**Hand-over: inspection ROV, after the visit to the harbour and dam survey team**

The team inspects ship hulls, quay walls and dam faces. Divers do this now, and visibility and cold cut their time short. They want a small tethered underwater vehicle in an open frame, which only looks and carries no tools. We would build 12 a year.

**What it has to do**
- Work at 100 m depth, in fresh and sea water from 2 to 30 °C, sealed to IP68. Expect 1,000 hours in the sea between yearly overhauls.
- Show the pilot the view ahead, above and below at the same time, in 1080-line video at 30 frames a second, with at least 700 lumens of lamps for each view.
- Push with at least 30 N ahead, sideways and vertically. It must travel sideways along a wall while facing it, and hold itself tilted by 45° against a sloping face.
- Float level within 5° and no more than 0.3 kg light. The crew retrims it between fresh and sea water with hand tools.

**Handling**
- It goes down a shaft through a 500 × 450 mm hatch, and its case takes 900 mm of length.
- No more than 20 kg in air. Its lifting points must bear three times its weight.
- A technician must get all the electronics onto a bench with hand tools.

**What it connects to**
- The surface unit gives 400 V DC, 600 W continuously and 1,200 W for 2 s.
- The tether is 100 m long and 7.6 mm thick, with two power cores, an earth and a data pair. Its working load is 440 N, and the vehicle may be hauled back by it.

**Who makes it**
A small workshop for underwater instruments. No moulds or dies will be made for this number, and two fitters assemble everything by hand.

## Design

## What 100 m and the tether ask for

At 100 m the sea presses with 1025 × 9.81 × 100 = 1.0 MPa. The other loads are:

- 440 N astern on the tether.
- 540 N at the lifting points, just over three times the weight of 18 kg.
- 20 N from each thruster, either way.

Weight in water matters as much as strength. Whatever sinks needs something that floats, and a float takes room in the hatch.

## Moving sideways while facing the wall

| Choice | Taken | Weighed against it | Why that loses |
|---|---|---|---|
| Thrusters | six, in three pairs at right angles | five, with one sideways | about 18 N sideways, against 30 N asked |
| Pressure hull | one tube, 171.45 mm across | two slimmer tubes | four end caps to seal instead of two, and a wet link between them |
| Cameras | three fixed ones in clear cross tubes | windows in the hull | the front cap would look into the forward heave thruster |
| Frame | plastic plates and bars | aluminium plates | polypropylene (0.9 g/cm³) carries itself in water; aluminium would need a float |
| Shaft seal | two lip seals | magnetic coupling | no seal wear, but twelve more magnet rotors and six pressure shells |

The hull lies lengthwise between two side plates 230 mm apart. Its 208 mm flanges leave 11 mm a side, so the surge thrusters sit outside the plates. That makes the vehicle 428 mm wide.

The sway pair lies above and below the hull, and the heave pair ahead of it and behind. A pair pushing together gives 36 N. Pushing against each other, the pairs turn the vehicle with:

- Yaw: 18 N × 0.346 m = 6.2 N m.
- Roll: 18 N × 0.282 m = 5.1 N m.
- Pitch: 18 N × 0.568 m = 10.2 N m.

The centre of buoyancy is estimated 8.5 mm above the centre of gravity. That rights the vehicle with at most 18 × 9.81 × 0.0085 = 1.5 N m, so the thrusters can hold a tilt.

## One thruster, built six times

All six axes use the same brushed motor, rated 0.14 N m at 4,400 rpm with 0.25 N m peak. It drives a 70 mm propeller directly. I estimate 18 N for 0.11 N m, which leaves 0.03 N m for the seals and no reserve at the rating.

- **End load.** Depth pushes the 6 mm shaft in with 1.0 × π/4 × 6² = 28 N, and thrust adds 20 N. Clip, 626 ball bearing, motor ring and its two cone-point screws take this 48 N.
- **Coupling.** The shaft slides on the motor's shaft, so no end load reaches the motor. A 1.5 mm pin drives its fork. At peak torque it sees 250 N mm / 4 mm / 1.77 mm² = 35 MPa of shear.
- **Seals.** Two lip seals for 25 bar, with grease between them, run on hard chrome.
- **Heat.** The motor loses 19 V × 4.25 A − 0.14 × 461 = 16 W. For 45 mm the can closes to 0.15 mm round it, filled with thermal grease.

## A hull that doesn't buckle

A 3 mm wall on the 362 mm tube buckles at about 3.7 MPa by the short-tube formula. A 2 mm wall would buckle at 1.3 MPa, too close to 1.0.

Each cap has a face O-ring and a bore O-ring, both squeezed 20%. Its 8 mm floor spans 154 mm. Held only at its edge, and without its rib, it would see 1.24 × 1.0 × 77² / 8² = 115 MPa before the ports' local effect. That is under half the yield of 6061-T6, and even doubled at a port's edge, 230 MPa stays below its 276.

The electronics ride on a tray bolted to the rear cap's rib, which takes their heat to the water. With 60 W lost in the main converter, a tenth of what it takes in, the tray runs 60 × 0.071 / (225 × 0.000431) = 44 K above the cap. Alloy 5052 would make that about 70 K, so the tray is soft 1050, with pressed-in nuts because it is too soft to tap.

## Where the tether pulls

An aluminium anchor hooks round the starboard plate's stern post, so the 440 N goes into the plate. The hook bears on 9.5 × 22.5 mm, a mean of 2.1 MPa. At its edge I estimate 4.5 MPa, because the tether runs 25 mm beside the post. Taken as free to turn at both ends, the 27 mm wide post bends with 440 × 28 × 129 / 157 / 1,215 = 8 MPa. The tether bar only keeps the anchor square.

The lifting points are the two upper thruster bars. Each takes 270 N: 270 × 230 / 4 / 972 = 16 MPa in 18 mm square acetal. Nose down in its sling, the vehicle hangs by the two aft bars instead. If one of them took all 540 N, it would see 32 MPa, about half of acetal's yield.

## Twelve a year without moulds

| Pieces | Material | Process | What it asks of the shape |
|---|---|---|---|
| Side plates, heave mounts, foot spacer, stops, tray ring | PP | routed from 10 mm sheet | rounded inside corners |
| Saddles | PP | milled, tapped in a jig | holes square to the faces |
| Ten bars | acetal (POM) | sawn, drilled, tapped | plain square lengths |
| Bridges, brackets, sleds, tether clamp | aluminium 5052-H32 | laser; bent where needed | wide bends, holes clear of them |
| Hull bands | aluminium 5052-H32 | laser, bent, rolled | flat ears beside a half circle |
| Tray | aluminium 1050-H14 | laser, bent | pressed-in nuts |
| Hull tube, flanges | aluminium 6061-T6 | sawn; turned, welded | sealing faces cut after welding |
| Hull and pod caps | aluminium 6061-T6 | turned, pocketed | round outside, ribs between pockets |
| Nose, can, tail cap, motor ring, seal spacer | aluminium 6061-T6 | turned | bores reachable from an end |
| Tether anchor | aluminium 6061-T6 | milled | open slots |
| Propeller shaft | stainless steel 316 | turned, ground, chromed | relief beside the journal |
| Ducts | ASA | printed | stands on its struts |
| Guards, propellers | resin | printed | flat outer face on the guard |
| Pod tubes | acrylic | turned | bored seats at both ends |
| Propeller nuts | brass C360 | turned | holes for a pin driver |
| Can bails | stainless steel 316 | bent from wire | open hooks |
| Band liners | rubber EPDM | laser | plain strips |
| Trim weights | stainless steel 316 | laser | flat, 39 g each |
| Circuit boards | FR4 | etched, placed | screw holes at the corners |

Bought are motors, bearings, seals, connectors, converters, computer, cameras, LEDs, sensors, anodes, fasteners, and the sling with its line.

## Seeing three ways

Each pod holds a camera between two 400-lumen LEDs. The nose camera looks out between two cross bars, which leave it about 55° above and below its axis.

## Cables that stay out of the ducts

Nine cables end in underwater plugs, 15.5 mm across, which pass the plates' windows. Three ties hold the long runs away from the propellers. The front cap's leads reach the tray through a drawer connector, which mates as the tray slides home.

## Building it and opening it

Thrusters, pods and hull are built on the bench. They go onto the port plate, and the starboard plate closes the frame. The pods' tie rods, the starboard surge thruster, the plugs and the cable ties follow after that.

To reach the electronics, take off the sling and three plugs, cut the cable tie on the stern post, then undo fourteen screws for the anchor, its bar and the aft heave unit. Then unbolt the rear cap, jack it off with two of its own bolts, and draw it out with the tray.

## Against the brief

| Target | Verdict |
|---|---|
| 100 m, IP68 | hull tube calculated to buckle at 3.7 times the pressure; to be tested |
| 2 to 30 °C | converter at about 74 °C in the warmest water, before joint losses; to be tested |
| 1,000 h in the sea | thruster anodes estimated at 1,500 h; seals and brushes to be tested |
| Three views, 1080 lines, 30 frames | the three cameras are rated for it; all at once over the tether to be tested |
| 700 lumens a view | 2 × 400 = 800 rated at the LEDs; not shown when warm, as the far LED's heat runs 159 mm along the sled; to be measured in 30 °C water |
| 30 N each way | 36 N estimated; to be tested with the thicker struts, also in reverse, since one sway thruster always runs backward |
| Sideways travel, 45° tilt | the moments suffice; to be tested |
| Level within 5°, at most 0.3 kg light | estimated 2° and 0.1 kg in fresh water; to be tested |
| Retrim with hand tools | met: sea water lifts 18.1 × 25 = 450 g more, and 13 more weights, screwed on with a hex key, pull 13 × 34 = 440 g; how level it then floats is to be tested |
| Hatch 500 × 450, length 900 mm | length met: 773; the 428 × 369 section passes the hatch only end first, lowered nose down in a sling and guided by hand; to be tested |
| 20 kg | about 18 kg estimated, 0.5 kg more when trimmed for sea water; to be weighed |
| Three times its weight | bars at 16 MPa, at most 32 nose down, the whole frame to be proof-loaded; missed when it hangs by the tether: 440 / 177 = 2.5 times. So every vehicle comes with a sling round the two aft thruster bars, on a line as long as the shaft, both bought for a working load of at least 1,000 N. They lower and raise it with the tether slack, and in the dive they stay tied along the tether, clear of the propellers; the frame must be proof-loaded that way too |
| Electronics to the bench | met, with hand tools; the tether stays on the rear cap, and the upper camera needs a side plate off |
| 600 W, 1,200 W for 2 s | about (504 + 32) / 0.9 = 596 W and 1,050 W at 90% converter efficiency, before losses in the tether and the aux converter. That leaves no room at 600 W, so the controller must cap the six motors' total, which may cost thrust when all run at once; to be tested |
| 400 V DC | open: safety in the water relies on an insulation monitor and a contactor in the surface unit, which the team must confirm before release |
| Tether 440 N | anchor and post calculated; to be tested |

I accept these weak spots, but for the last, which must be mended before release:

- Opening the hull means removing a thruster unit. The front cap's own O-rings need the forward one off too.
- The bought parts' masses are estimates, so every vehicle is trimmed in a pool, with its sling on.
- A thruster can is no handle. The vehicle's bare weight on one puts an estimated 20 MPa into the corner of its printed strut. Someone will grab one all the same, so a can must bear three times the weight, like a lifting point. That is missed. The strut, the inserts in its foot and the mount, bridge or bracket behind it must be made stronger: with 540 N fore and aft on its can, a heave mount would see 540 × 58 / 567 = 55 MPa, and polypropylene yields at about 30. How much each needs has to be worked out and load-tested, and a thicker strut may cost some thrust.

The model still has the weaker struts, inserts and mountings. It leaves out the sling and its line, so weight and trim are estimated without them.

design.py (build123d, millimetres) builds the pieces and their assembly, and ends with product, the parts list, where each made piece names the folder of its shop programs. Its other words: bodies: what moves as one, the first standing still; joins: how the copies of a body hold; joints: a tree, each at 0 in the pose drawn; cables: drawn only; order: each copy with the way it comes from, and how far; show: about six seconds of the product at work; yearly: how many are made in a year; spec: the ratings, loads, sizes and flows of such a product; drives: what moves each axis; balances: it walks, flies, swims or balances. Part 1 of 4:

FILE: design.py
"""Tethered inspection ROV: an aluminium hull, six brushed thrusters and three camera pods in a plate frame."""

import math

from build123d import *


# Screw holes
CLEAR = {2: 2.4, 3: 3.4, 4: 4.5, 5: 5.5, 10: 10.2, 16: 16.5}
PITCH = {2: 0.4, 3: 0.5, 4: 0.7, 5: 0.8, 10: 1.5, 16: 2}
ACROSS_FLATS = {10: 16, 16: 24}
LEAD_IN = 0.5

# Frame
PLATE_T = 10
SPAN = 230  # between the side plates
INSIDE, OUTSIDE = SPAN / 2, SPAN / 2 + PLATE_T
BAR, BAR_HOLE, BAR_THREAD = 18, 4.5, 12  # side, screw offset in x and in z, thread depth
HEAVE_BAR_X, HEAVE_BAR_DROP = 231, 115
AFT_BAR_Z, FORE_BAR_Z = 210, 217
# A bar's place: x, z, and 1 or -1 for the diagonal on which its two screws lie
TETHER_BAR = (-331, 211, 1)
TRIM_BARS = [(-308, 54, -1), (-57, 14, 1), (79, 13, -1)]
CROSS_BARS = [(388, 85, 1), (388, 178, -1)]
THRUSTER_BARS = [(HEAVE_BAR_X, FORE_BAR_Z, -1), (HEAVE_BAR_X, FORE_BAR_Z - HEAVE_BAR_DROP, -1), (-HEAVE_BAR_X, AFT_BAR_Z, 1), (-HEAVE_BAR_X, AFT_BAR_Z - HEAVE_BAR_DROP, 1)]
BARS = [TETHER_BAR, *TRIM_BARS, *CROSS_BARS, *THRUSTER_BARS]
# Trim: in fresh water the vehicle floats level within two degrees and 0.1 kg light, with its buoyancy 8.5 above its weight, a gap that the thrusters can still roll and pitch.
# A seat takes five weights, above three on longer screws. Sea water asks for 13 more: nine on the forward trim bar and four on the middle one.
WEIGHT_L, WEIGHT_T, WEIGHT_HOLE, TRIM_SEATS = 60, 4.76, 20, (-72, 0, 72)
TRIM = [(TRIM_BARS[1], 0, 2, 1), (TRIM_BARS[2], 0, 3, 1), (THRUSTER_BARS[1], TRIM_SEATS[0], 3, -1)]  # bar, seat, weights, and 1 on top or -1 underneath
TOP_POD, NOSE_POD, BELLY_POD = (119, 321), (358, 129), (127, 43)
ROD_SQUARE, ROD_LENGTH = 52, 268
KEY_LONG, KEY_WIDE, KEY_R, KEY_PLAY = 34, 30, 10, 0.3  # a pod cap's boss, whose flats its seat in the plate keeps from turning
EAR_R, NOSE_X, ARCH_Z = 45, 399, 88
# The side plate's corners: x, z, radius
PLATE_OUTLINE = [
    (-344, 243, 8), (-331, 40, 20), (-336, 0, 16), (-298, 0, 16), (-297, 33, 5), (-39, 0, 4), (-39, ARCH_Z, 15), (61, ARCH_Z, 20), (61, 0, 15),
    (160, 0, 20), (246, 22, 12), (258, 0, 16), (288, 0, 18), (293, 39, 6), (NOSE_X, 69, 10), (NOSE_X, 207, 8),
    (TOP_POD[0] + EAR_R, 296, 14), (TOP_POD[0] + EAR_R, TOP_POD[1] + EAR_R, EAR_R - 1), (TOP_POD[0] - EAR_R, TOP_POD[1] + EAR_R, EAR_R - 1), (TOP_POD[0] - EAR_R, 293, 14),
    (37, 290, 14), (15, 275, 30), (-15, 275, 30), (-37, 290, 14)]
PLATE_WINDOWS = [
    [(-317, 220, 12), (-298, 63, 12), (-244, 54, 12), (-251, 230, 12)],
    [(-219, 220, 12), (-215, 122, 12), (-58, 122, 12), (-58, 163, 12)],
    [(-213, 89, 12), (-212, 49, 12), (-66, 30, 12), (-62, 91, 12)],
    [(-129, 253, 12), (-129, 219, 12), (-15, 186, 12), (-15, 265, 12)],
    [(15, 266, 12), (15, 186, 12), (72, 186, 30), (146, 240, 12), (146, 266, 12)],
    [(84, 162, 12), (84, 124, 12), (220, 124, 12), (220, 247, 12)],
    [(140, 91, 4), (165, 72, 20), (172, 36, 16), (221, 46, 14), (221, 92, 14)],
    [(246, 232, 12), (246, 128, 12), (316, 130, 14), (322, 166, 12), (346, 176, 10), (352, 198, 12)],
    [(246, 99, 14), (246, 55, 16), (325, 80, 10), (325, 102, 6)]]
MOUNT_HOLE, MOUNT_END, MOUNT_WAIST = 29, 38, 17  # half widths of the heave mount
TETHER_D, TETHER_Y = 7.6, -95
# The anchor hooks round the starboard stern post in line with the pull (4.5 MPa of bearing at the working load), and cups the tether bar, which only keeps it square
ANCHOR_L, ANCHOR_END, ANCHOR_LOW, ANCHOR_SEAT, ANCHOR_TOP, ANCHOR_PLAY = 26, 34, -6.5, 10, 16, 0.2  # from the tether's axis
HOOK_T, HOOK_END, HOOK_R = 6, 26, 5
ANCHOR_SLOT, ANCHOR_THREAD = 12.7, 11  # the slot takes the waist of the tether's termination
CLAMP_T, CLAMP_MARGIN, CLAMP_HOLES, ANCHOR_TAP = 3.04, 6, [(0, 12), (0, 28)], (0, -12)  # the clamp plate shuts the slot
TERMINATION_D, TERMINATION_COLLAR, TERMINATION_PLAY = 18, 4, 0.1  # the tether's aramid braid is potted in it, and its collars bear on the anchor
BEND_RELIEF_D, BEND_RELIEF_L = 12, 26
TIE_W, TIE_T, MOTOR_CABLE_D = 3.6, 1.1, 5  # cable ties, and the thrusters' cable that they hold

# Hull
HULL_Z, HULL_MID_X, HULL_LENGTH = 187, 7, 408
HULL_D = 171.45  # 6 3/4 inch tube
HULL_WALL = 3  # it buckles at 3.7 times the pressure at 100 m
HULL_BORE = 165.5
FLANGE_D, FLANGE_T, HUB_D, HUB_L = 208, 10, 181, 8
SOCKET_D, SOCKET_L = 172, 5
CAP_T, BOLT_CIRCLE, BOLTS = 10, 194, 12
SPIGOT_D, SPIGOT_L, POCKET_D, CAP_FLOOR = 165.35, 10, 154, 8
BORE_RING_D, BORE_RING_Z, BORE_RING_W = 160.7, 3, 3.7  # groove for a 160 x 3 O-ring
FACE_RING_D, FACE_RING_W, FACE_RING_DEPTH = 172, 4.2, 2.4  # groove for a 172 x 3 O-ring
FACE_RELIEF = 0.1  # outside its O-ring a flange's face stands back, so that the bolts press the dry land inside it on the cap
DOWEL_D, DOWEL_L, DOWEL_HOLE_D, DOWEL_ANGLE, JACK_ANGLE = 4, 20, 3.98, 45, -15  # a dowel clocks each cap, and two flange bolts in its tapped holes jack it off
RIB_LOW, RIB_HIGH, POCKET_R = 3, 33, 8  # the rear cap's rib carries the tray and its heat
FRONT_RIB_W = 14  # the front cap's upright rib carries the drawer plug
ANODE_D, ANODE_T, ANODE_THREAD, REAR_ANODE, FRONT_ANODE = 25, 6, 10, (-60, 18), (0, 10)
PORT_TOP, PORT_SIDE, PORT_LOW = (25, 52), (56, -22), (30, -52)  # each on both sides
PORTS = [(side * u, v) for u, v in (PORT_TOP, PORT_SIDE, PORT_LOW) for side in (-1, 1)]
REAR_X, FRONT_X = HULL_MID_X - HULL_LENGTH / 2 + CAP_T, HULL_MID_X + HULL_LENGTH / 2 - CAP_T  # flange faces
TUBE_START = FLANGE_T + HUB_L - SOCKET_L
TUBE_LENGTH = FRONT_X - REAR_X - 2 * TUBE_START
SADDLE_PITCH, SADDLE_T, SADDLE_TOP, SADDLE_BOTTOM = 282, 35, -15, -101  # heights from the hull's axis
SADDLE_X = [HULL_MID_X - SADDLE_PITCH / 2, HULL_MID_X + SADDLE_PITCH / 2]
SADDLE_HOLES, SADDLE_THREAD = [(-11, -76), (11, -86)], 17
BAND_W, BAND_T = 30, 3.04
BAND_BEND, BAND_EAR, BAND_HOLE, WASHER_T = 4, 109, 101, 1  # the ears seat on the saddle
BARREL_D, BARREL_L, BARREL_V, BAND_SCREW_DEPTH = 10, 20, -30, 24  # a barrel nut takes each band screw
LINER_T, LINER_SQUEEZE = 3, 0.3  # 40 Shore A: about 660 N in each leg of the band
# A stop on each saddle bears on the flange's back and forks its lowest nut, so that the hull can neither slide nor roll
STOP_W, STOP_PLAY, STOP_SLOT_W, STOP_SLOT_L, STOP_HOLE, STOP_THREAD = 42, 0.5, 8.5, 18, 13, 12
STOP_L, STOP_V = (FRONT_X - REAR_X - SADDLE_PITCH - SADDLE_T) / 2 - FLANGE_T - STOP_PLAY, SADDLE_BOTTOM + PLATE_T / 2
BAND_R = HULL_D / 2 + LINER_T - LINER_SQUEEZE

# Thruster: z runs from the duct's motor-side edge toward the tail, and the foot faces -y
DUCT_D, DUCT_BORE, DUCT_L = 82, 72, 42
FOOT, FOOT_W = 43, 26
FOOT_HOLES = [(u, z) for z in (-9, -33) for u in (-8, 8)]
INSERT_D, INSERT_L, INSERT_HOLE_L = 4, 5.7, 6.5
DUCT_HUB_D, DUCT_HUB_L, DUCT_HUB_BORE, STRUT_T, STRUTS = 39, 14, 22, 6, 3
FOOT_STRUT_T, FOOT_STRUT_L = 14, 21
DUCT_SCREW_R, DUCT_SCREW_THREAD = 15.5, 7
HUB_ANODE_D, HUB_ANODE_T, HUB_ANODE_ANGLE = 12, 5, 30  # behind a strut; its screw bonds it to the nose, and it offsets brass nut, shaft and screws for about 1500 hours in the sea
GUARD_T, SPOKES, SPOKE_W, GUARD_RING_D, GUARD_EYE_D = 5, 8, 2.2, 50, 19
TONGUE_ANGLES, TONGUE_W, TONGUE_T, TONGUE_END, TONGUE_HOLES, TONGUE_PILOT = (45, 135), 9, 2.5, -14, (-36, -20), 1.7
TONGUE_SEAT_D, TONGUE_SEAT = 4.8, 0.5
TIP_GAP, PROP_PITCH, BLADES = 0.9, 39, 2  # at 4400 rpm and the bollard: about 18 N for 0.11 N m, which leaves 0.03 for the seals
PROP_D = DUCT_BORE - 2 * TIP_GAP
PROP_HUB_D, PROP_FRONT, PROP_BACK, PROP_BORE = 17, -38, -20, 5.2
BLADE_SECTIONS = [(6, 11, 3.6), (14, 18, 3), (22, 23, 2.6), (30, 23, 2.2), (37, 15, 1.8)]  # radius, chord, thickness
PIN_D, PIN_L, PIN_Z = 2, 12, -22
NUT_L, NUT_THREAD, NUT_HOLE_R, NUT_HOLE_D, NUT_HOLE_L = 13, 8, 5.5, 2.5, 3
CAN_D, CAN_START, CAN_END, TAIL_END, TAIL_R = 44.45, 4, 110, 124, 9
CAN_BORE, CAN_MOUTH_D, CAN_MOUTH_L = 39, 40, 6.5  # in the wider mouth an O-ring passes clear of the screws' holes
CAN_LAND_D, CAN_LAND_START, CAN_LAND_END = 36.3, 40, 85  # here the can closes round the motor, which gives it its heat through thermal grease
PLUG_L, PLUG_PLAY = 12.5, 0.1  # the spigot of nose and tail cap pushes straight in
CAN_SCREW_Z, LOCK_D, LOCK_W = 4, 36.4, 3.2  # two set screws in the can lock in its groove, on the wet side of the O-ring
CAN_RING_D, CAN_RING_Z, CAN_RING_W = 36.6, 8.7, 2  # groove for a 36 x 1.5 O-ring
TAIL_ROOM_D, TAIL_WALL = 32, 7
BAIL_D, BAIL_X, BAIL_SHOULDER_R, BAIL_BOW_R = 1.6, 24.5, 10, 10.5  # a wire bail runs along the can and bows round the gland: it keeps tail cap and can on the nose
BAIL_HOOK, BAIL_HOOK_R, BAIL_Z, BAIL_HOLE_D, BAIL_HOLE_L, BAIL_PRESS = 7, 2.5, 2, 1.8, 5, 0.2  # its hooks spring into the nose's flange, and draw it onto the tail
NOSE_BOSS_D, NOSE_FRONT, NOSE_SLEEVE_D, NOSE_BACK, NOSE_ROOM_D, NOSE_ROOM_Z = 21.8, -14, 38, 28, 32, 12
SEAL_D, SEAL_W, SEAL_STOP_D, SEAL_STOP_W = 16, 5, 7, 1.5  # two lip seals 6 x 16 x 5, each backed to 0.5 from the shaft
SEAL_GAP, GREASE_D = 3, 13  # the spacer between them, and its room for grease
BEARING_D, BEARING_W, BEARING_Z, BEARING_SHOULDER_D = 19, 6, 2, 16  # 626
BEARING_SEAT_D, SHAFT_COLLAR_D = BEARING_D + 0.01, 9  # an H7 push fit, and a shoulder for the inner ring alone
RING_FRONT, RING_BACK, RING_BORE, RING_PLAY, RING_GAP, RING_SCREW_Z = 22, 30, 15.5, 0.06, 0.3, 25  # the ring's flange stands clear of the nose
DIMPLE_D, DIMPLE_PILOT, DIMPLE_DEPTH, DIMPLE_SHIFT, CONE_TIP = 3.2, 1.5, 2, 0.2, 0.75  # two cone points bear on the front flanks of its dimples, and wedge it onto the bearing
MOTOR_D, MOTOR_L, MOTOR_BOSS_D, MOTOR_BOSS_L, MOTOR_HOLE_R = 36, 65, 13, 4, 12.5  # the 36 mm frame's face: two M3 on 25
MOTOR_SHAFT_D, MOTOR_SHAFT_L, MOTOR_TAB_R, MOTOR_TAB_L = 4, 15, 7, 4
SHAFT_D, SHAFT_TIP, COUPLING_D, COUPLING_END, COUPLING_DEPTH, COUPLING_BORE = 6, -45, 11, 25, 12, 4.03
# The coupling slides: a pin in the motor's shaft drives its fork, so that thrust and depth pressure stay in the 626 bearing
COUPLING_PIN_D, COUPLING_PIN_L, COUPLING_PIN_Z, FORK_W, FORK_DEPTH, FORK_LEAD = 1.5, 10, 22, 1.6, 4.6, 0.4
CLIP_GROOVE_D, CLIP_T = 5, 0.7  # DIN 6799
BRACKET_T, BRACKET_HOLES = 4.76, [(u, v) for v in (-50, 50) for u in (-8, 8)]
BRACKET_OUTLINE = [(16, -58, 6), (24, -20, 20), (24, 20, 20), (16, 58, 6), (-16, 58, 6), (-24, 20, 20), (-24, -20, 20), (-16, -58, 6)]
SURGE_X, SURGE_Z = 18, 156
SURGE_Y = OUTSIDE + BRACKET_T + FOOT
UPPER_SWAY_Y, UPPER_SWAY_Z = -17, 328
LOWER_SWAY_Y, LOWER_SWAY_Z = 50, 46
FORE_MOUNT_X, AFT_MOUNT_X = HEAVE_BAR_X + BAR / 2, -HEAVE_BAR_X + BAR / 2 + PLATE_T  # each mount's hull side; both lie ahead of their bars
FORE_HEAVE_X, AFT_HEAVE_X = FORE_MOUNT_X + PLATE_T + FOOT, AFT_MOUNT_X - 2 * PLATE_T - FOOT  # the aft thruster stands on a spacer
HEAVE_DROP = 57  # from the upper bar to the duct's lower edge
BRIDGE_W, BRIDGE_T, BRIDGE_BEND, CLINCH_HOLE = 32, 4.76, 7.2, 6.4
UPPER_BRIDGE_Z, LOWER_BRIDGE_Z = UPPER_SWAY_Z - FOOT, LOWER_SWAY_Z + FOOT
UPPER_BRIDGE_LEG, UPPER_BRIDGE_HOLES = 40, [(-8, 21), (8, 30)]  # x, and down from the foot's face
LOWER_BRIDGE_LEG, LOWER_BRIDGE_HOLES = 27, [(u, SURGE_Z + v - LOWER_BRIDGE_Z) for u, v in BRACKET_HOLES[:2]]
UPPER_BRIDGE_FEET = [(u, UPPER_SWAY_Y + z) for u, z in FOOT_HOLES]
LOWER_BRIDGE_FEET = [(u, LOWER_SWAY_Y - z) for u, z in FOOT_HOLES]

# Camera pod: y runs along the tube, and the camera looks along z
POD_D, POD_BORE, POD_FLANGE = 63.5, 54, 5
POD_FLANGE_D = 68  # it nests between the four tie rods, which keep a pod in its open seat
POD_LENGTH = SPAN - 2 * POD_FLANGE
POD_SEAT_D, POD_SEAT_L = 55, 15  # bored, since cast tube strays by more than the O-rings bear
POD_SPIGOT_D, POD_SPIGOT_L, POD_RING_D, POD_RING_W, POD_RINGS = 54.8, 14, 51.8, 2.65, (2.5, 8)  # grooves for 51 x 2 O-rings
POD_POCKET_D, POD_POCKET_L, POD_POCKET_R, POD_RIB = 47, 15, 3.5, (-6.5, 7.5)  # the rib carries the sled and its heat
POD_PORT_THREAD = 13
PULLER_HOLES, PULLER_THREAD = [(4.5, 13.5), (-4.5, -13.5)], 7  # a cap is drawn by these
SLED_W, SLED_T, SLED_BEND, SLED_LOW, SLED_HIGH, SLED_END = 40, 2.28, 2.5, -15, 12, -86
SLED_HOLES, SLED_THREAD, SLED_WAY_D = [(-14, 3), (14, 3)], 7, 12
SLED_START, SLED_TOP = INSIDE - POD_FLANGE - POD_SPIGOT_L, SLED_LOW + SLED_T
WAVE_WASHER_T = 0.5  # it keeps a tie rod tight when cold and depth shorten the pod
LAMP_Y, LED_HOLE, LED_T, REFLECTOR_D, REFLECTOR_H = 63, 9, 1.6, 35, 22
CAMERA_BOARD, CAMERA_HOLES, CAMERA_POST = 32, [(u, v) for u in (-12, 12) for v in (-12, 12)], 5

# Electronics, as x and y on the tray
TRAY_Z, TRAY_T, TRAY_W, TRAY_BEND, TRAY_HIGH, TRAY_END = 180, 3.42, 126, 6, 37, 166
TRAY_START, TRAY_TOP = REAR_X + SPIGOT_L, TRAY_Z + TRAY_T
TRAY_SCREW_V, TRAY_SCREWS, TRAY_THREAD, TRAY_RING_SCREWS = 19, (-45, 0, 45), 10, (-19, 19)
TRAY_WINDOWS = [(8, 0, 98, 64), (87, 0, 26, 64)]  # x, y, length, width: ahead of the converters it leads no heat
TRAY_NUT_HOLE, UNIT_NUT_HOLE = 5.4, 4.2  # the tray is too soft to tap: the screws of ring, converters and fuse holder go into clinch nuts
TRAY_RING_D, TRAY_RING_BORE, TRAY_RING_SPINE, TRAY_RING_LEAD = 164.6, 144, 52, 1
FORE_PROBE_V, AFT_PROBE_V = -76, -68  # leak probes
# The drawer connector joins the front cap's leads to the tray as that slides home: its socket sits in the tray ring, its plug on the cap's rib
DRAWER_V, DRAWER_BODY, DRAWER_NOSE, DRAWER_SHELL = -38, (16, 40, 14), (10, 34, 12), (24, 44, 10)  # across, high, long
DRAWER_FLANGE, DRAWER_SOCKET_HOLES, DRAWER_PLUG_HOLES, DRAWER_THREAD = 3, [(-16, 0), (16, 0)], [(0, -28), (0, 28)], 7
STANDOFF_D, STANDOFF_L, BOARD_T, BOARD_R, BOARD_HOLE = 4.2, 12, 1.6, 3, 3.2
MAIN_CONVERTER, MAIN_CONVERTER_SIZE = (-106, -32), (117, 56)  # full brick
AUX_CONVERTER, AUX_CONVERTER_SIZE = (-85, 32), (61, 58)  # half brick
FUSE, FUSE_HOLES = (-152, 36), [(0, -19), (0, 19)]
EARTH_STUD, GROMMET, GROMMET_HOLE = (-129, 22), (-157, 4.5), 12
AHRS_V, AHRS_HOLES = 58, [(-16, 0), (16, 0)]  # at the top of the tray ring, 75 from the nearest bridge, whose field turns the compass by about a degree there
COMPUTER, COMPUTER_SIZE, COMPUTER_HOLES = (104, 30), (85, 56), [(u, v) for u in (-38.5, 19.5) for v in (-24.5, 24.5)]
COMPUTER_SOCKETS = {"top": (34, -16), "nose": (34, 0), "belly": (34, 16), "5 V": (-35, 10), "serial": (-35, -8), "lan": (2, -22)}
SWITCH, SWITCH_SIZE, SWITCH_HOLES = (124, -34), (45, 45), [(u, v) for u in (-19, 19) for v in (-19, 19)]
SWITCH_SOCKETS = {"pair": (-14, -7), "12 V": (-14, 7), "lan": (12, 6)}
SOCKET_H, TERMINAL_H, UNIT_BASE = 10, 23, 3
CONTROLLER, CONTROLLER_SIZE = (2, 0), (84, 120)
POWER_BOARD, DRIVERS, LOWER_BOARD_SIZE = (-112, 0), [(-36, 0), (40, 0), (116, 0)], (70, 90)  # sway, heave and surge drivers
BOARD_MARGIN = 5
# A plug's place on its board: x, y, angle, and its poles or its JST type
DRIVER_POWER_PLUGS = {"24 V": (-28, 0, 90, 2), "A": (0, 39, 0, 2), "B": (0, -39, 180, 2)}
DRIVER_SIGNAL_PLUG = (30, 0, 90, "PH8")
INLET_PLUG, INLET_PITCH, INLET_PIN_D = (-24, 0, 90, 2), 7.2, 4.5  # XT60
OUTLET_PLUGS = {"sway": (20, 27, 90, 2), "heave": (20, 9, 90, 2), "surge": (20, -9, 90, 2), "aux": (20, -27, 90, 2)}
CONTROLLER_INLET = (-35, 42, 90, 2)
CONTROLLER_PLUGS = {  # two leads share a type only where their supply and ground pins agree
    "depth": (-37, 8, 90, "XH4"), "aft leak": (-37, -12, 90, "PH2"), "switch": (-37, -30, 90, "XH3"),
    "sway": (-22, 54, 0, "PH8"), "heave": (0, 54, 0, "PH8"), "surge": (22, 54, 0, "PH8"),
    "5 V": (36, 43, 90, "VH2"), "serial": (37, 26, 90, "PH4"), "fore leak": (37, 12, 90, "PH2"), "AHRS": (37, -2, 90, "XH4"),
    "belly": (37, -16, 90, "XH2"), "nose": (37, -30, 90, "XH2"), "top": (37, -44, 90, "XH2")}
POWER_PLUG_H, SIGNAL_PLUG_H, XH_WIDTH, PH_WIDTH = 22, 10, 5.8, 4.8
VH_PITCH, VH_PIN_D = 3.96, 1.7  # JST VH
JST_SIZES = {  # length, width and mated height
    "XH2": (7.5, XH_WIDTH, SIGNAL_PLUG_H), "XH3": (10, XH_WIDTH, SIGNAL_PLUG_H), "XH4": (12.5, XH_WIDTH, SIGNAL_PLUG_H),
    "PH2": (6, PH_WIDTH, SIGNAL_PLUG_H), "PH4": (10, PH_WIDTH, SIGNAL_PLUG_H), "PH8": (18, PH_WIDTH, SIGNAL_PLUG_H), "VH2": (7.9, 8.5, 16.5)}
PENETRATOR_H, BOOT_H, WALL_THREAD, SHORT_THREAD = 7, 36, 16, 10
POD_GLAND_H = 16
ELBOW_Z, ELBOW_H, ELBOW_L, ELBOW_JACKET = 10, 16, 26, 8  # under a heave thruster the cable leaves sideways, through a bend relief, and rises at once
WET_THREAD_D, WET_THREAD_START, WET_SOCKET_H, WET_PLUG_D, WET_PLUG_H = 12, 6, 12, 15.5, 30  # the underwater connectors, whose plugs pass every seat and window of the side plates


def corner_holes(size, margin=BOARD_MARGIN):
    """A hole near each corner of a board or a converter's base."""
    return [(u * (size[0] / 2 - margin), v * (size[1] / 2 - margin)) for u in (-1, 1) for v in (-1, 1)]


def around(centre, offsets):
    return [(centre[0] + u, centre[1] + v) for u, v in offsets]


def circle_of(radius, count, start=0):
    return [(radius * math.cos(math.radians(start + 360 * k / count)), radius * math.sin(math.radians(start + 360 * k / count))) for k in range(count)]


BOLT_HOLES = circle_of(BOLT_CIRCLE / 2, BOLTS)
DOWEL, JACK_HOLES = circle_of(BOLT_CIRCLE / 2, 1, DOWEL_ANGLE)[0], circle_of(BOLT_CIRCLE / 2, 2, JACK_ANGLE)
DUCT_SCREWS = circle_of(DUCT_SCREW_R, STRUTS, 90)
HUB_ANODE = circle_of(DUCT_SCREW_R, 1, HUB_ANODE_ANGLE)[0]
NUT_HOLES = circle_of(NUT_HOLE_R, 3, 30)
MOTOR_HOLES = circle_of(MOTOR_HOLE_R, 2, 90)
BAR_SCREWS = [(x + k * BAR_HOLE, z + k * way * BAR_HOLE) for x, z, way in BARS for k in (-1, 1)]
SADDLE_SCREWS = [hole for x in SADDLE_X for hole in around((x, HULL_Z), SADDLE_HOLES)]
UPPER_BRIDGE_SCREWS = [(u, UPPER_BRIDGE_Z - down) for u, down in UPPER_BRIDGE_HOLES]
BRACKET_SCREWS = around((0, SURGE_Z), BRACKET_HOLES)  # the lower two also hold the lower bridge
BRACKET_FEET = [(SURGE_X + z, u) for u, z in FOOT_HOLES]
TIE_RODS = [hole for pod in (TOP_POD, NOSE_POD, BELLY_POD) for hole in around(pod, corner_holes((ROD_SQUARE, ROD_SQUARE), 0))]
MOUNT_HOLES = [(side * MOUNT_HOLE, v) for v in (0, -HEAVE_BAR_DROP) for side in (-1, 1)]
MOUNT_FEET = [(u, -HEAVE_DROP - z) for u, z in FOOT_HOLES]
LED_HOLES = [(0, side * LAMP_Y + k * LED_HOLE) for side in (-1, 1) for k in (-1, 1)]
UNIT_SCREWS = [*around(MAIN_CONVERTER, corner_holes(MAIN_CONVERTER_SIZE)), *around(AUX_CONVERTER, corner_holes(AUX_CONVERTER_SIZE)), *around(FUSE, FUSE_HOLES)]
UPPER_STANDOFFS = [*around(CONTROLLER, corner_holes(CONTROLLER_SIZE)), *around(COMPUTER, COMPUTER_HOLES), *around(SWITCH, SWITCH_HOLES)]
LOWER_STANDOFFS = [hole for board in (POWER_BOARD, *DRIVERS) for hole in around(board, corner_holes(LOWER_BOARD_SIZE))]


# Sketches and cutters that several pieces share

def rounded(corners, plane=Plane.XY):
    """A polygon through (u, v), each corner rounded by its third number if it has one."""
    with BuildSketch(plane) as sketch:
        Polygon(*[corner[:2] for corner in corners], align=None)
        for u, v, radius in (corner for corner in corners if len(corner) == 3):
            fillet(sketch.vertices().sort_by_distance((u, v, 0))[0], radius)
    return sketch.sketch


def half_section(points):
    """Half the section of a round piece, as (diameter, z), ready to revolve about Z."""
    return rounded([(d / 2, *rest) for d, *rest in points], Plane.XZ)


def sleeve(*points):
    with BuildPart() as part:
        revolve(half_section(points), Axis.Z)
    return part.part


def groove(root, outside, start, width):
    return half_section([(root, start), (outside + 1, start), (outside + 1, start + width), (root, start + width)])


def tapped_hole(d, thread):
    """A blind hole down from z = 0: the thread, and three pitches of tap drill with its point below it."""
    core, depth = d - PITCH[d], thread + 3 * PITCH[d]
    with BuildPart() as hole:
        revolve(half_section([(0, 0), (d, 0), (d, -thread), (core, -thread), (core, -depth), (0, -depth - 0.3 * core)]), Axis.Z)
    return hole.part


def facing(origin, way, up=None):
    """A place whose z points along way, and whose y points along up."""
    return Plane(origin, x_dir=Vector(up).cross(Vector(way)) if up else None, z_dir=way).location


def segment(diameter, chord, side, radius):
    """The part of a circle above (side 1) or below (side -1) a chord, with rounded corners."""
    with BuildSketch() as sketch:
        Circle(diameter / 2)
        with Locations((0, chord + side * diameter / 2)):
            Rectangle(2 * diameter, diameter, mode=Mode.INTERSECT)
        fillet([v for v in sketch.vertices() if abs(v.Y - chord) < 0.001], radius)
    return sketch.sketch


def beside(diameter, width, radius):
    """The two parts of a circle that an upright rib leaves."""
    return [segment(diameter, width / 2, 1, radius).rotate(Axis.Z, angle) for angle in (-90, 90)]


def blind_hole(d, depth):
    """Down from z = 0, with the drill's point below the depth."""
    return sleeve((0, 0), (d, 0), (d, -depth), (0, -depth - 0.3 * d))


def channel(start, end, high, t, bend):
    """The side of a sheet that lies on v = 0 and is bent up at both ends."""
    return [(start, high), (start, 0, bend + t), (end, 0, bend + t), (end, high), (end - t, high), (end - t, t, bend), (start + t, t, bend), (start + t, high)]


# Frame

def plate_sketch():
    seat, corner = KEY_WIDE + KEY_PLAY, KEY_R + KEY_PLAY / 2
    with BuildSketch() as sketch:
        add(rounded(PLATE_OUTLINE))
        for window in PLATE_WINDOWS:
            add(rounded(window), mode=Mode.SUBTRACT)
        with Locations(TOP_POD):
            RectangleRounded(seat, KEY_LONG + KEY_PLAY, corner, mode=Mode.SUBTRACT)
        for pod, angle in ((NOSE_POD, 0), (BELLY_POD, -90)):  # these seats are open to the edge
            with Locations(Pos(*pod) * Rot(0, 0, angle) * Pos(ROD_SQUARE, 0)):
                RectangleRounded(2 * ROD_SQUARE + KEY_LONG + KEY_PLAY, seat, corner, mode=Mode.SUBTRACT)
    return sketch.sketch


PLATE_HOLES = {CLEAR[4]: BAR_SCREWS, CLEAR[5]: SADDLE_SCREWS + UPPER_BRIDGE_SCREWS + BRACKET_SCREWS[:2] + TIE_RODS, 5: BRACKET_SCREWS[2:]}


def make_side_plate():
    with BuildPart() as plate:
        extrude(plate_sketch(), PLATE_T, dir=(0, 0, 1))
        for d, places in PLATE_HOLES.items():
            with Locations(*places):
                Hole(d / 2)
    return plate.part


BAR_ENDS = [((k * BAR_HOLE, side * INSIDE, k * BAR_HOLE), (0, side, 0)) for side in (-1, 1) for k in (-1, 1)]
THRUSTER_BAR_HOLES = [((BAR / 2, side * MOUNT_HOLE, 0), (1, 0, 0)) for side in (-1, 1)]
TETHER_BAR_HOLES = [((u, TETHER_Y + v, -BAR / 2), (0, 0, -1)) for u, v in CLAMP_HOLES]
WEIGHT_HOLES = [(0, side * WEIGHT_HOLE) for side in (-1, 1)]
TRIM_BAR_HOLES = [((0, seat + v, BAR / 2), (0, 0, 1)) for seat in TRIM_SEATS for _, v in WEIGHT_HOLES]
THRUSTER_BAR_SEATS = [((0, seat + v, -BAR / 2), (0, 0, -1)) for seat in TRIM_SEATS[::2] for _, v in WEIGHT_HOLES]


def make_cross_bar(through=(), blind=()):
    with BuildPart() as bar:
        Box(BAR, SPAN, BAR)
        with Locations(*[facing(*hole) for hole in (*BAR_ENDS, *blind)]):
            add(tapped_hole(4, BAR_THREAD), mode=Mode.SUBTRACT)
        for hole in through:
            with Locations(facing(*hole)):
                Hole(2)
    return bar.part


def make_thruster_bar():
    return make_cross_bar(THRUSTER_BAR_HOLES, THRUSTER_BAR_SEATS)


def make_tether_bar():
    return make_cross_bar(TETHER_BAR_HOLES)


def make_trim_bar():
    return make_cross_bar(TRIM_BAR_HOLES)


def weight_sketch():
    with BuildSketch() as sketch:
        RectangleRounded(BAR, WEIGHT_L, 3)
        with Locations(*WEIGHT_HOLES):
            Circle(CLEAR[5] / 2, mode=Mode.SUBTRACT)
    return sketch.sketch


def make_trim_weight():
    with BuildPart() as weight:
        extrude(weight_sketch(), WEIGHT_T)
    return weight.part


ANCHOR_Z = TETHER_BAR[1] - BAR / 2 - ANCHOR_SEAT
ANCHOR_SIDE, HOOK_TIP = -INSIDE - TETHER_Y, -OUTSIDE - TETHER_Y  # the starboard plate's two faces


def post_edge(z):
    """The stern post's forward edge at a height over the tether's axis, as the anchor's x."""
    (x0, z0, _), (x1, z1, _) = PLATE_WINDOWS[0][:2]
    return x0 + (x1 - x0) * (ANCHOR_Z + z - z0) / (z1 - z0) - TETHER_BAR[0]


def anchor_sketch():
    half, arm = ANCHOR_L / 2, ANCHOR_SIDE + HOOK_T
    return rounded([(-half, HOOK_TIP), (HOOK_END, HOOK_TIP, 2), (HOOK_END, arm, 2), (half, arm, HOOK_R), (half, ANCHOR_END, 2), (-half, ANCHOR_END, 2)])


def make_tether_anchor():
    post = [(-ANCHOR_L, ANCHOR_LOW), (post_edge(ANCHOR_LOW), ANCHOR_LOW), (post_edge(ANCHOR_TOP), ANCHOR_TOP), (-ANCHOR_L, ANCHOR_TOP)]
    with BuildPart() as anchor:
        extrude(Pos(0, 0, ANCHOR_LOW) * anchor_sketch(), ANCHOR_TOP - ANCHOR_LOW, dir=(0, 0, 1))
        extrude(rounded(post, Plane.XZ.offset(-ANCHOR_SIDE)), PLATE_T, dir=(0, -1, 0), mode=Mode.SUBTRACT)
        chamfer(anchor.faces().sort_by(Axis.Y)[0].edges().sort_by(Axis.X)[0], LEAD_IN)
        with BuildSketch(Plane.XY.offset(ANCHOR_SEAT)):
            Rectangle(BAR + ANCHOR_PLAY, 2 * ANCHOR_END)
        extrude(amount=BAR, mode=Mode.SUBTRACT)
        with BuildSketch(Plane.YZ):
            with Locations((0, ANCHOR_LOW)):
                SlotCenterToCenter(-2 * ANCHOR_LOW, ANCHOR_SLOT, rotation=90)
        extrude(amount=HOOK_END, both=True, mode=Mode.SUBTRACT)
        with Locations(*CLAMP_HOLES):
            Hole(CLEAR[4] / 2)
        with Locations(facing((*ANCHOR_TAP, ANCHOR_LOW), (0, 0, -1))):
            add(tapped_hole(4, ANCHOR_THREAD), mode=Mode.SUBTRACT)
    return anchor.part


def clamp_sketch():
    start = ANCHOR_TAP[1] - CLAMP_MARGIN
    with BuildSketch() as sketch:
        with Locations((0, start)):
            RectangleRounded(ANCHOR_L, ANCHOR_END - start, 2, align=(Align.CENTER, Align.MIN))
        with Locations(ANCHOR_TAP, *CLAMP_HOLES):
            Circle(CLEAR[4] / 2, mode=Mode.SUBTRACT)
    return sketch.sketch


def make_tether_clamp():
    with BuildPart() as clamp:
        extrude(clamp_sketch(), CLAMP_T)
    return clamp.part


def saddle_sketch():
    with BuildSketch() as sketch:
        add(rounded([(-INSIDE, SADDLE_TOP), (-INSIDE, SADDLE_BOTTOM, 3), (INSIDE, SADDLE_BOTTOM, 3), (INSIDE, SADDLE_TOP)]))
        Circle(HULL_D / 2, mode=Mode.SUBTRACT)
    return sketch.sketch


SADDLE_TAPS = [((side * INSIDE, v, u), (side, 0, 0)) for side in (-1, 1) for u, v in SADDLE_HOLES]
BAND_HOLES, BARREL_HOLES = ([(side * BAND_HOLE, v) for side in (-1, 1)] for v in (SADDLE_TOP, BARREL_V))
STOP_HOLES = [(side * STOP_HOLE, STOP_V) for side in (-1, 1)]
SADDLE_BORES = {BARREL_D + 0.2: BARREL_HOLES, CLEAR[4]: STOP_HOLES}


def make_saddle():
    with BuildPart() as saddle:
        extrude(saddle_sketch(), SADDLE_T / 2, both=True)
        with Locations(*[facing(*hole) for hole in SADDLE_TAPS]):
            add(tapped_hole(5, SADDLE_THREAD), mode=Mode.SUBTRACT)
        with Locations(*[facing((u, v, 0), (0, 1, 0)) for u, v in BAND_HOLES]):
            add(blind_hole(CLEAR[5], BAND_SCREW_DEPTH), mode=Mode.SUBTRACT)
        for d, places in SADDLE_BORES.items():
            with Locations(*places):
                Hole(d / 2)
    return saddle.part


def stop_sketch():
    """A fork that points along y from the saddle's face."""
    side = [(STOP_W / 2, 0, 2), (STOP_W / 2, STOP_L, 2), (STOP_SLOT_W / 2, STOP_L, 0.5), (STOP_SLOT_W / 2, STOP_L - STOP_SLOT_L, 3.5)]
    return rounded(side + [(-u, v, r) for u, v, r in reversed(side)])


STOP_TAPS = [((u, 0, PLATE_T / 2), (0, -1, 0)) for u, _ in STOP_HOLES]


def make_hull_stop():
    with BuildPart() as stop:
        extrude(stop_sketch(), PLATE_T, dir=(0, 0, 1))
        with Locations(*[facing(*hole) for hole in STOP_TAPS]):
            add(tapped_hole(4, STOP_THREAD), mode=Mode.SUBTRACT)
    return stop.part


def make_hull_band():
    outer, ear = BAND_R + BAND_T, SADDLE_TOP + BAND_T
    leg = [(BAND_R, 0), (BAND_R, SADDLE_TOP, BAND_BEND + BAND_T), (BAND_EAR, SADDLE_TOP), (BAND_EAR, ear), (outer, ear, BAND_BEND), (outer, 0)]
    with BuildPart() as band:
        with BuildSketch():
            Circle(outer)
            Circle(BAND_R, mode=Mode.SUBTRACT)
            split(bisect_by=Plane.ZX)
            add(rounded(leg))
            mirror(about=Plane.YZ)
        extrude(amount=BAND_W / 2, both=True)
        with Locations(*[facing((side * BAND_HOLE, ear, 0), (0, 1, 0)) for side in (-1, 1)]):
            Hole(CLEAR[5] / 2)
    return band.part


def make_band_liner():
    with BuildPart() as liner:
        with BuildSketch():
            Circle(HULL_D / 2 + LINER_T)
            Circle(HULL_D / 2, mode=Mode.SUBTRACT)
            split(bisect_by=Plane.ZX)
        extrude(amount=BAND_W / 2, both=True)
    return liner.part


def bridge(leg, leg_holes, feet):
    """A strip across the frame: a thruster's foot lies on z = 0, and the legs rise to the side plates' screws."""
    with BuildPart() as strip:
        extrude(rounded(channel(-INSIDE, INSIDE, leg, BRIDGE_T, BRIDGE_BEND), Plane.YZ), BRIDGE_W / 2, both=True)
        with Locations(*feet):
            Hole(CLEAR[3] / 2)
        with Locations(*[facing((u, 0, z), (0, 1, 0)) for u, z in leg_holes]):
            Hole(CLINCH_HOLE / 2)
    return strip.part


UPPER_BRIDGE = (UPPER_BRIDGE_LEG, [(-u, down) for u, down in UPPER_BRIDGE_HOLES], UPPER_BRIDGE_FEET)  # it is fitted legs down
LOWER_BRIDGE = (LOWER_BRIDGE_LEG, LOWER_BRIDGE_HOLES, LOWER_BRIDGE_FEET)


def make_upper_bridge():
    return bridge(*UPPER_BRIDGE)


def make_lower_bridge():
    return bridge(*LOWER_BRIDGE)


COUNTERSINK_D = 6.8  # ISO 10642 M3


def make_surge_bracket():
    with BuildPart() as bracket:
        extrude(rounded(BRACKET_OUTLINE), BRACKET_T)
        with Locations(*BRACKET_HOLES):
            Hole(CLEAR[5] / 2)
        with Locations(*[(u, v, BRACKET_T) for u, v in BRACKET_FEET]):
            CounterSinkHole(CLEAR[3] / 2, COUNTERSINK_D / 2, counter_sink_angle=90)
    return bracket.part


def mount_sketch():
    edge, neck = BAR / 2, BAR + 4
    side = [(MOUNT_END, -HEAVE_BAR_DROP - edge, 5), (MOUNT_END, -HEAVE_BAR_DROP + edge, 5), (MOUNT_WAIST, -HEAVE_BAR_DROP + neck, 10), (MOUNT_WAIST, -neck, 10), (MOUNT_END, -edge, 5), (MOUNT_END, edge, 5)]
    return rounded(side + [(-u, v, r) for u, v, r in reversed(side)])


def make_heave_mount():
    with BuildPart() as mount:
        extrude(mount_sketch(), PLATE_T)
        with Locations(*MOUNT_HOLES):
            Hole(CLEAR[4] / 2)
        with Locations(*MOUNT_FEET):
            Hole(CLEAR[3] / 2)
    return mount.part


def spacer_sketch():
    with BuildSketch() as sketch:
        with Locations((0, DUCT_L / 2 - HEAVE_DROP)):
            RectangleRounded(FOOT_W, DUCT_L, 3)
    return sketch.sketch


def make_foot_spacer():
    with BuildPart() as spacer:
        extrude(spacer_sketch(), PLATE_T)
        with Locations(*MOUNT_FEET):
            Hole(CLEAR[3] / 2)
    return spacer.part


# Hull: a flange's face is z = 0, and z points into the hull

def make_hull_tube():
    with BuildPart() as tube:
        with BuildSketch():
            Circle(HULL_D / 2)
            Circle(HULL_D / 2 - HULL_WALL, mode=Mode.SUBTRACT)
        extrude(amount=TUBE_LENGTH)
    return tube.part


HUB_END = FLANGE_T + HUB_L
FLANGE_RIM = [(FLANGE_D - 2, FACE_RELIEF), (FLANGE_D, 1 + FACE_RELIEF), (FLANGE_D, FLANGE_T - 1), (FLANGE_D - 2, FLANGE_T)]
FLANGE_HUB = [(HUB_D, FLANGE_T, 0.8), (HUB_D, HUB_END - LEAD_IN), (HUB_D - 2 * LEAD_IN, HUB_END)]
FLANGE_SOCKET = [(SOCKET_D + 2 * LEAD_IN, HUB_END), (SOCKET_D, HUB_END - LEAD_IN), (SOCKET_D, TUBE_START), (HULL_BORE, TUBE_START)]
FLANGE_MOUTH = [(HULL_BORE, 2), (HULL_BORE + 1.5, 0)]  # the O-ring's lead-in
FLANGE_LAND = [(FACE_RING_D + FACE_RING_W, 0), (FACE_RING_D + FACE_RING_W, FACE_RELIEF)]  # its step lies in the groove
FLANGE_HOLES = {CLEAR[5]: BOLT_HOLES, CLEAR[DOWEL_D]: [DOWEL]}


def make_hull_flange():
    with BuildPart() as flange:
        revolve(half_section(FLANGE_RIM + FLANGE_HUB + FLANGE_SOCKET + FLANGE_MOUTH + FLANGE_LAND), Axis.Z)
        with BuildSketch():
            Circle(FACE_RING_D / 2 + FACE_RING_W)
            Circle(FACE_RING_D / 2, mode=Mode.SUBTRACT)
        extrude(amount=FACE_RING_DEPTH, mode=Mode.SUBTRACT)
        for d, places in FLANGE_HOLES.items():
            with Locations(*places):
                Hole(d / 2)
    return flange.part


CAP_BACK = [(FLANGE_D - 2, -CAP_T), (FLANGE_D, 1 - CAP_T)]
CAP_FRONT = [(FLANGE_D, -1), (FLANGE_D - 2, 0), (SPIGOT_D, 0), (SPIGOT_D, SPIGOT_L - 1), (SPIGOT_D - 2, SPIGOT_L)]
CAP_POCKET = SPIGOT_L + CAP_T - CAP_FLOOR
FRONT_PORTS = {CLEAR[10]: PORTS}
REAR_PORTS = {CLEAR[16]: PORTS[:1], CLEAR[10]: PORTS[1:]}
REAR_TAPS = (4, [(u, TRAY_SCREW_V) for u in TRAY_SCREWS], TRAY_THREAD)  # in the rib: size, places, depth
FRONT_TAPS = (3, around((0, DRAWER_V), DRAWER_PLUG_HOLES), DRAWER_THREAD)


def front_pockets():
    return beside(POCKET_D, FRONT_RIB_W, POCKET_R)


def rear_pockets():
    return [segment(POCKET_D, RIB_HIGH, 1, POCKET_R), segment(POCKET_D, RIB_LOW, -1, POCKET_R)]


def hull_cap(pockets, ports, taps, anode):
    size, rib_holes, depth = taps
    with BuildPart() as cap:
        revolve(half_section([(0, -CAP_T), *CAP_BACK, *CAP_FRONT, (0, SPIGOT_L)]), Axis.Z)
        revolve(groove(BORE_RING_D, SPIGOT_D, BORE_RING_Z, BORE_RING_W), Axis.Z, mode=Mode.SUBTRACT)
        for pocket in pockets:
            extrude(Pos(0, 0, SPIGOT_L) * pocket, CAP_POCKET, dir=(0, 0, -1), mode=Mode.SUBTRACT)
        for d, places in {CLEAR[5]: BOLT_HOLES, 5: JACK_HOLES, DOWEL_HOLE_D: [DOWEL], **ports}.items():
            with Locations(*places):
                Hole(d / 2)
        with Locations(*[(u, v, SPIGOT_L) for u, v in rib_holes]):
            add(tapped_hole(size, depth), mode=Mode.SUBTRACT)
        with Locations(facing((*anode, -CAP_T), (0, 0, -1))):
            add(tapped_hole(5, ANODE_THREAD), mode=Mode.SUBTRACT)
    return cap.part


def make_front_cap():
    return hull_cap(front_pockets(), FRONT_PORTS, FRONT_TAPS, FRONT_ANODE)


def make_rear_cap():
    return hull_cap(rear_pockets(), REAR_PORTS, REAR_TAPS, REAR_ANODE)


TRAY_SCREW_Z = HULL_Z + TRAY_SCREW_V - TRAY_Z


def tray_windows():
    with BuildSketch() as sketch:
        for x, y, length, width in TRAY_WINDOWS:
            with Locations((x, y)):
                RectangleRounded(length, width, POCKET_R)
    return sketch.sketch


def make_tray():
    with BuildPart() as tray:
        extrude(rounded(channel(TRAY_START, TRAY_END, TRAY_HIGH, TRAY_T, TRAY_BEND), Plane.XZ), TRAY_W / 2, both=True)
        extrude(tray_windows(), TRAY_T, mode=Mode.SUBTRACT)
        for d, places in ((UNIT_NUT_HOLE, UNIT_SCREWS), (CLEAR[4], [EARTH_STUD]), (GROMMET_HOLE, [GROMMET]), (STANDOFF_D, UPPER_STANDOFFS + LOWER_STANDOFFS)):
            with Locations(*places):
                Hole(d / 2)
        for d, x, places in ((CLEAR[4], TRAY_START, TRAY_SCREWS), (TRAY_NUT_HOLE, TRAY_END, TRAY_RING_SCREWS)):
            with Locations(*[facing((x, y, TRAY_SCREW_Z), (1, 0, 0)) for y in places]):
                Hole(d / 2, 2 * TRAY_T)
    return tray.part


def tray_ring_sketch():
    with BuildSketch() as sketch:
        Circle(TRAY_RING_D / 2)
        add(beside(TRAY_RING_BORE, TRAY_RING_SPINE, POCKET_R), mode=Mode.SUBTRACT)
        with Locations((0, DRAWER_V)):
            RectangleRounded(DRAWER_BODY[0] + 3, DRAWER_BODY[1] + 3, 3.5, mode=Mode.SUBTRACT)
    return sketch.sketch


TRAY_RING_HOLES = [(u, TRAY_SCREW_V) for u in TRAY_RING_SCREWS]
AHRS_SCREWS, DRAWER_SCREWS = around((0, AHRS_V), AHRS_HOLES), around((0, DRAWER_V), DRAWER_SOCKET_HOLES)

TRAY_RING_TAPS = [(0, TRAY_SCREW_V), (0, FORE_PROBE_V), *AHRS_SCREWS, *DRAWER_SCREWS]  # desiccant, leak probe, AHRS and drawer socket


def make_tray_ring():
    with BuildPart() as ring:
        extrude(tray_ring_sketch(), PLATE_T)
        chamfer(ring.faces().sort_by(Axis.Z)[-1].outer_wire().edges(), TRAY_RING_LEAD)
        for d, places in ((CLEAR[4], TRAY_RING_HOLES), (3, TRAY_RING_TAPS)):
            with Locations(*places):
                Hole(d / 2)
    return ring.part


def bare_board(size, pins=(), pin_d=INLET_PIN_D):
    with BuildPart() as board:
        with BuildSketch():
            RectangleRounded(*size, BOARD_R)
            with Locations(*corner_holes(size)):
                Circle(BOARD_HOLE / 2, mode=Mode.SUBTRACT)
            for pin in pins:
                with Locations(pin):
                    Circle(pin_d / 2, mode=Mode.SUBTRACT)
        extrude(amount=BOARD_T)
    return board.part


def make_driver_board():
    return bare_board(LOWER_BOARD_SIZE)


def make_power_board():
    return bare_board(LOWER_BOARD_SIZE, around(INLET_PLUG, [(0, side * INLET_PITCH / 2) for side in (-1, 1)]))


def make_controller_board():
    return bare_board(CONTROLLER_SIZE, around(CONTROLLER_PLUGS["5 V"], [(0, side * VH_PITCH / 2) for side in (-1, 1)]), VH_PIN_D)


# Thruster

def on_duct(angle, radius, z):
    """A place on the duct's outside, with z pointing outward."""
    return Rot(0, 0, angle) * facing((radius, 0, z), (1, 0, 0))


def make_duct():
    wall = [(DUCT_BORE + 5, 0), (DUCT_BORE, -7, 20), (DUCT_BORE, 4 - DUCT_L, 12), (DUCT_BORE + 2, -DUCT_L), (DUCT_D, -DUCT_L), (DUCT_D, -2, 3), (DUCT_D - 1.5, 0)]
    hub = [(DUCT_HUB_BORE + 2 * LEAD_IN, 0), (DUCT_HUB_BORE, -LEAD_IN), (DUCT_HUB_BORE, -DUCT_HUB_L), (DUCT_HUB_D, -DUCT_HUB_L), (CAN_D, 0)]
    root, rim = 1.5 - DUCT_HUB_D / 2, 1 - DUCT_D / 2
    foot_strut = [(root, 0), (rim, 0), (rim, -FOOT_STRUT_L), (1 - DUCT_BORE / 2, -FOOT_STRUT_L), (root, -DUCT_HUB_L)]
    with BuildPart() as duct:
        revolve(half_section(wall), Axis.Z)
        with BuildSketch():
            with Locations((0, -FOOT)):
                Rectangle(FOOT_W, FOOT, align=(Align.CENTER, Align.MIN))
            Circle(DUCT_D / 2 - 2, mode=Mode.SUBTRACT)
        extrude(amount=-DUCT_L)
        with BuildSketch():
            with PolarLocations(DUCT_HUB_D / 2 - 1, STRUTS, -90):
                Rectangle((DUCT_D - DUCT_HUB_D) / 2 - 1, STRUT_T, align=(Align.MIN, Align.CENTER))
        extrude(amount=-DUCT_HUB_L)
        extrude(rounded(foot_strut, Plane.YZ), FOOT_STRUT_T / 2, both=True)
        revolve(half_section(hub), Axis.Z)
        with Locations(*DUCT_SCREWS, HUB_ANODE):
            Hole(CLEAR[3] / 2)
        with Locations(*[facing((u, -FOOT, z), (0, -1, 0)) for u, z in FOOT_HOLES]):
            Hole(INSERT_D / 2, INSERT_HOLE_L)
        with Locations(*[on_duct(angle, DUCT_D / 2, z) for angle in TONGUE_ANGLES for z in TONGUE_HOLES]):
            Hole(TONGUE_PILOT / 2, DUCT_D - DUCT_BORE)
    return duct.part


TONGUE_R = DUCT_D / 2 + TONGUE_T


def make_guard():
    face = Plane.XY.offset(-DUCT_L - GUARD_T)
    with BuildPart() as guard:
        with BuildSketch(face):
            Circle(DUCT_D / 2)
            Circle(DUCT_BORE / 2 + 1, mode=Mode.SUBTRACT)
            Circle(GUARD_RING_D / 2 + 0.8)
            Circle(GUARD_RING_D / 2 - 0.8, mode=Mode.SUBTRACT)
            Circle(GUARD_EYE_D / 2 + SPOKE_W)
            with PolarLocations(0, SPOKES):
                Rectangle(DUCT_D / 2 - 1, SPOKE_W, align=(Align.MIN, Align.CENTER))
            Circle(GUARD_EYE_D / 2, mode=Mode.SUBTRACT)
        extrude(amount=GUARD_T)
        with BuildSketch(face):
            with Locations(*[Rot(0, 0, angle) * Pos(TONGUE_R, 0) for angle in TONGUE_ANGLES]):
                Rectangle(2 * TONGUE_T, TONGUE_W, align=(Align.MAX, Align.CENTER))
        extrude(amount=DUCT_L + GUARD_T + TONGUE_END)
        with BuildSketch(Plane.XY.offset(-DUCT_L)):
            Circle(DUCT_D / 2 + 0.02)
        extrude(amount=DUCT_L, mode=Mode.SUBTRACT)
        with Locations(*[on_duct(angle, TONGUE_R, z) for angle in TONGUE_ANGLES for z in TONGUE_HOLES]):
            CounterBoreHole(1.25, TONGUE_SEAT_D / 2, TONGUE_SEAT, 2 * TONGUE_T)
    return guard.part


def propeller(hand):
    middle = (PROP_FRONT + PROP_BACK) / 2
    with BuildPart() as blade:
        for radius, chord, thickness in BLADE_SECTIONS:
            with BuildSketch(Plane((radius, 0, middle), x_dir=(0, 1, 0), z_dir=(1, 0, 0))):
                Ellipse(chord / 2, thickness / 2, rotation=hand * math.degrees(math.atan(PROP_PITCH / (2 * math.pi * radius))))
        loft()
        with Locations((0, 0, middle)):
            Cylinder(PROP_D / 2, DUCT_L, rotation=(0, 0, 90), mode=Mode.INTERSECT)
    with BuildPart() as prop:
        with Locations((0, 0, middle)):
            Cylinder(PROP_HUB_D / 2, PROP_BACK - PROP_FRONT, rotation=(0, 0, 90))
        with PolarLocations(0, BLADES, 115):
            add(blade.part)
        Hole(PROP_BORE / 2, DUCT_L)
        with Locations((0, 0, PIN_Z - PIN_D / 2)):
            Box(PIN_L + 0.6, PIN_D + 0.2, PROP_HUB_D, align=(Align.CENTER, Align.CENTER, Align.MIN), mode=Mode.SUBTRACT)
    return prop.part


def make_right_propeller():
    return propeller(1)


def make_left_propeller():
    return propeller(-1)


NUT_TIP = PROP_FRONT - NUT_L
NUT_OUTSIDE = [(PROP_HUB_D - 2, NUT_TIP), (PROP_HUB_D, NUT_TIP + 1), (PROP_HUB_D, PROP_FRONT - 0.3), (PROP_HUB_D - 0.6, PROP_FRONT)]


def make_propeller_nut():
    """It holds the propeller on its drive pin, which carries the torque both ways."""
    with BuildPart() as nut:
        revolve(half_section([(0, NUT_TIP), *NUT_OUTSIDE, (0, PROP_FRONT)]), Axis.Z)
        with Locations((0, 0, PROP_FRONT)):
            add(tapped_hole(5, NUT_THREAD), mode=Mode.SUBTRACT)
        with Locations(*[(u, v, NUT_TIP) for u, v in NUT_HOLES]):  # for a pin driver
            add(sleeve((0, 0), (NUT_HOLE_D, 0), (NUT_HOLE_D, NUT_HOLE_L), (0, NUT_HOLE_L + 0.3 * NUT_HOLE_D)), mode=Mode.SUBTRACT)
    return nut.part


SHAFT_SHOULDER, SHAFT_STEP, SHAFT_THREAD_END = BEARING_Z + BEARING_W, PROP_BACK + 1, PROP_FRONT + 2  # thread and pin hole lie on the thin end, which the seals' lips clear
SHAFT_RELIEF_D, SHAFT_RELIEF_W, CLIP_GROOVE_W = 3.9, 1.6, CLIP_T + 0.05
JOURNAL_D, JOURNAL_END = SHAFT_D - 0.06, BEARING_Z - CLIP_GROOVE_W / 2  # the seals run on 0.025 of hard chrome, which ends in the clip's groove
SHAFT_FRONT = [(3.8, SHAFT_TIP), (5, SHAFT_TIP + 0.6), (5, SHAFT_THREAD_END), (5, SHAFT_STEP), (JOURNAL_D, SHAFT_STEP + 2), (JOURNAL_D, JOURNAL_END), (SHAFT_D, JOURNAL_END), (SHAFT_D, SHAFT_SHOULDER),
               (SHAFT_COLLAR_D, SHAFT_SHOULDER), (SHAFT_COLLAR_D, SHAFT_SHOULDER + 1), (COUPLING_D - 0.4, SHAFT_SHOULDER + 1), (COUPLING_D, SHAFT_SHOULDER + 1.2)]
SHAFT_BACK = [(COUPLING_D, COUPLING_END - LEAD_IN), (COUPLING_D - 2 * LEAD_IN, COUPLING_END)]
COUPLING_DRILL = 3.8


def make_propeller_shaft():
    floor = COUPLING_END - COUPLING_DEPTH
    socket = [(COUPLING_BORE + 0.6, COUPLING_END), (COUPLING_BORE, COUPLING_END - 0.3), (COUPLING_BORE, floor), (COUPLING_DRILL, floor), (COUPLING_DRILL, floor - 1), (0, floor - 1 - 0.3 * COUPLING_DRILL)]
    fork = [(FORK_W / 2, COUPLING_END - FORK_DEPTH), (FORK_W / 2, COUPLING_END - FORK_LEAD), (FORK_W / 2 + FORK_LEAD, COUPLING_END)]
    with BuildPart() as shaft:
        revolve(half_section([(0, SHAFT_TIP), *SHAFT_FRONT, *SHAFT_BACK, *socket]), Axis.Z)
        revolve(groove(SHAFT_RELIEF_D, 5, SHAFT_THREAD_END - SHAFT_RELIEF_W, SHAFT_RELIEF_W), Axis.Z, mode=Mode.SUBTRACT)
        revolve(groove(CLIP_GROOVE_D, SHAFT_D, BEARING_Z - CLIP_GROOVE_W, CLIP_GROOVE_W), Axis.Z, mode=Mode.SUBTRACT)
        with Locations(facing((0, 0, PIN_Z), (1, 0, 0))):
            Hole(PIN_D / 2)
        extrude(rounded(fork + [(-u, z) for u, z in reversed(fork)], Plane.YZ), COUPLING_D, both=True, mode=Mode.SUBTRACT)
    return shaft.part


def can_plug(face, way):
    """The spigot that pushes into the can, from the shoulder at face: a step for the set screws, then a land for the O-ring."""
    step, land = CAN_MOUTH_D - PLUG_PLAY, CAN_BORE - PLUG_PLAY
    points = [(CAN_D, -0.3), (CAN_D - 0.6, 0), (step, 0), (step, CAN_MOUTH_L - 0.3), (step - 0.6, CAN_MOUTH_L), (land, CAN_MOUTH_L), (land, PLUG_L - 0.8), (NOSE_SLEEVE_D, PLUG_L)]
    return [(d, face + way * z) for d, z in points]
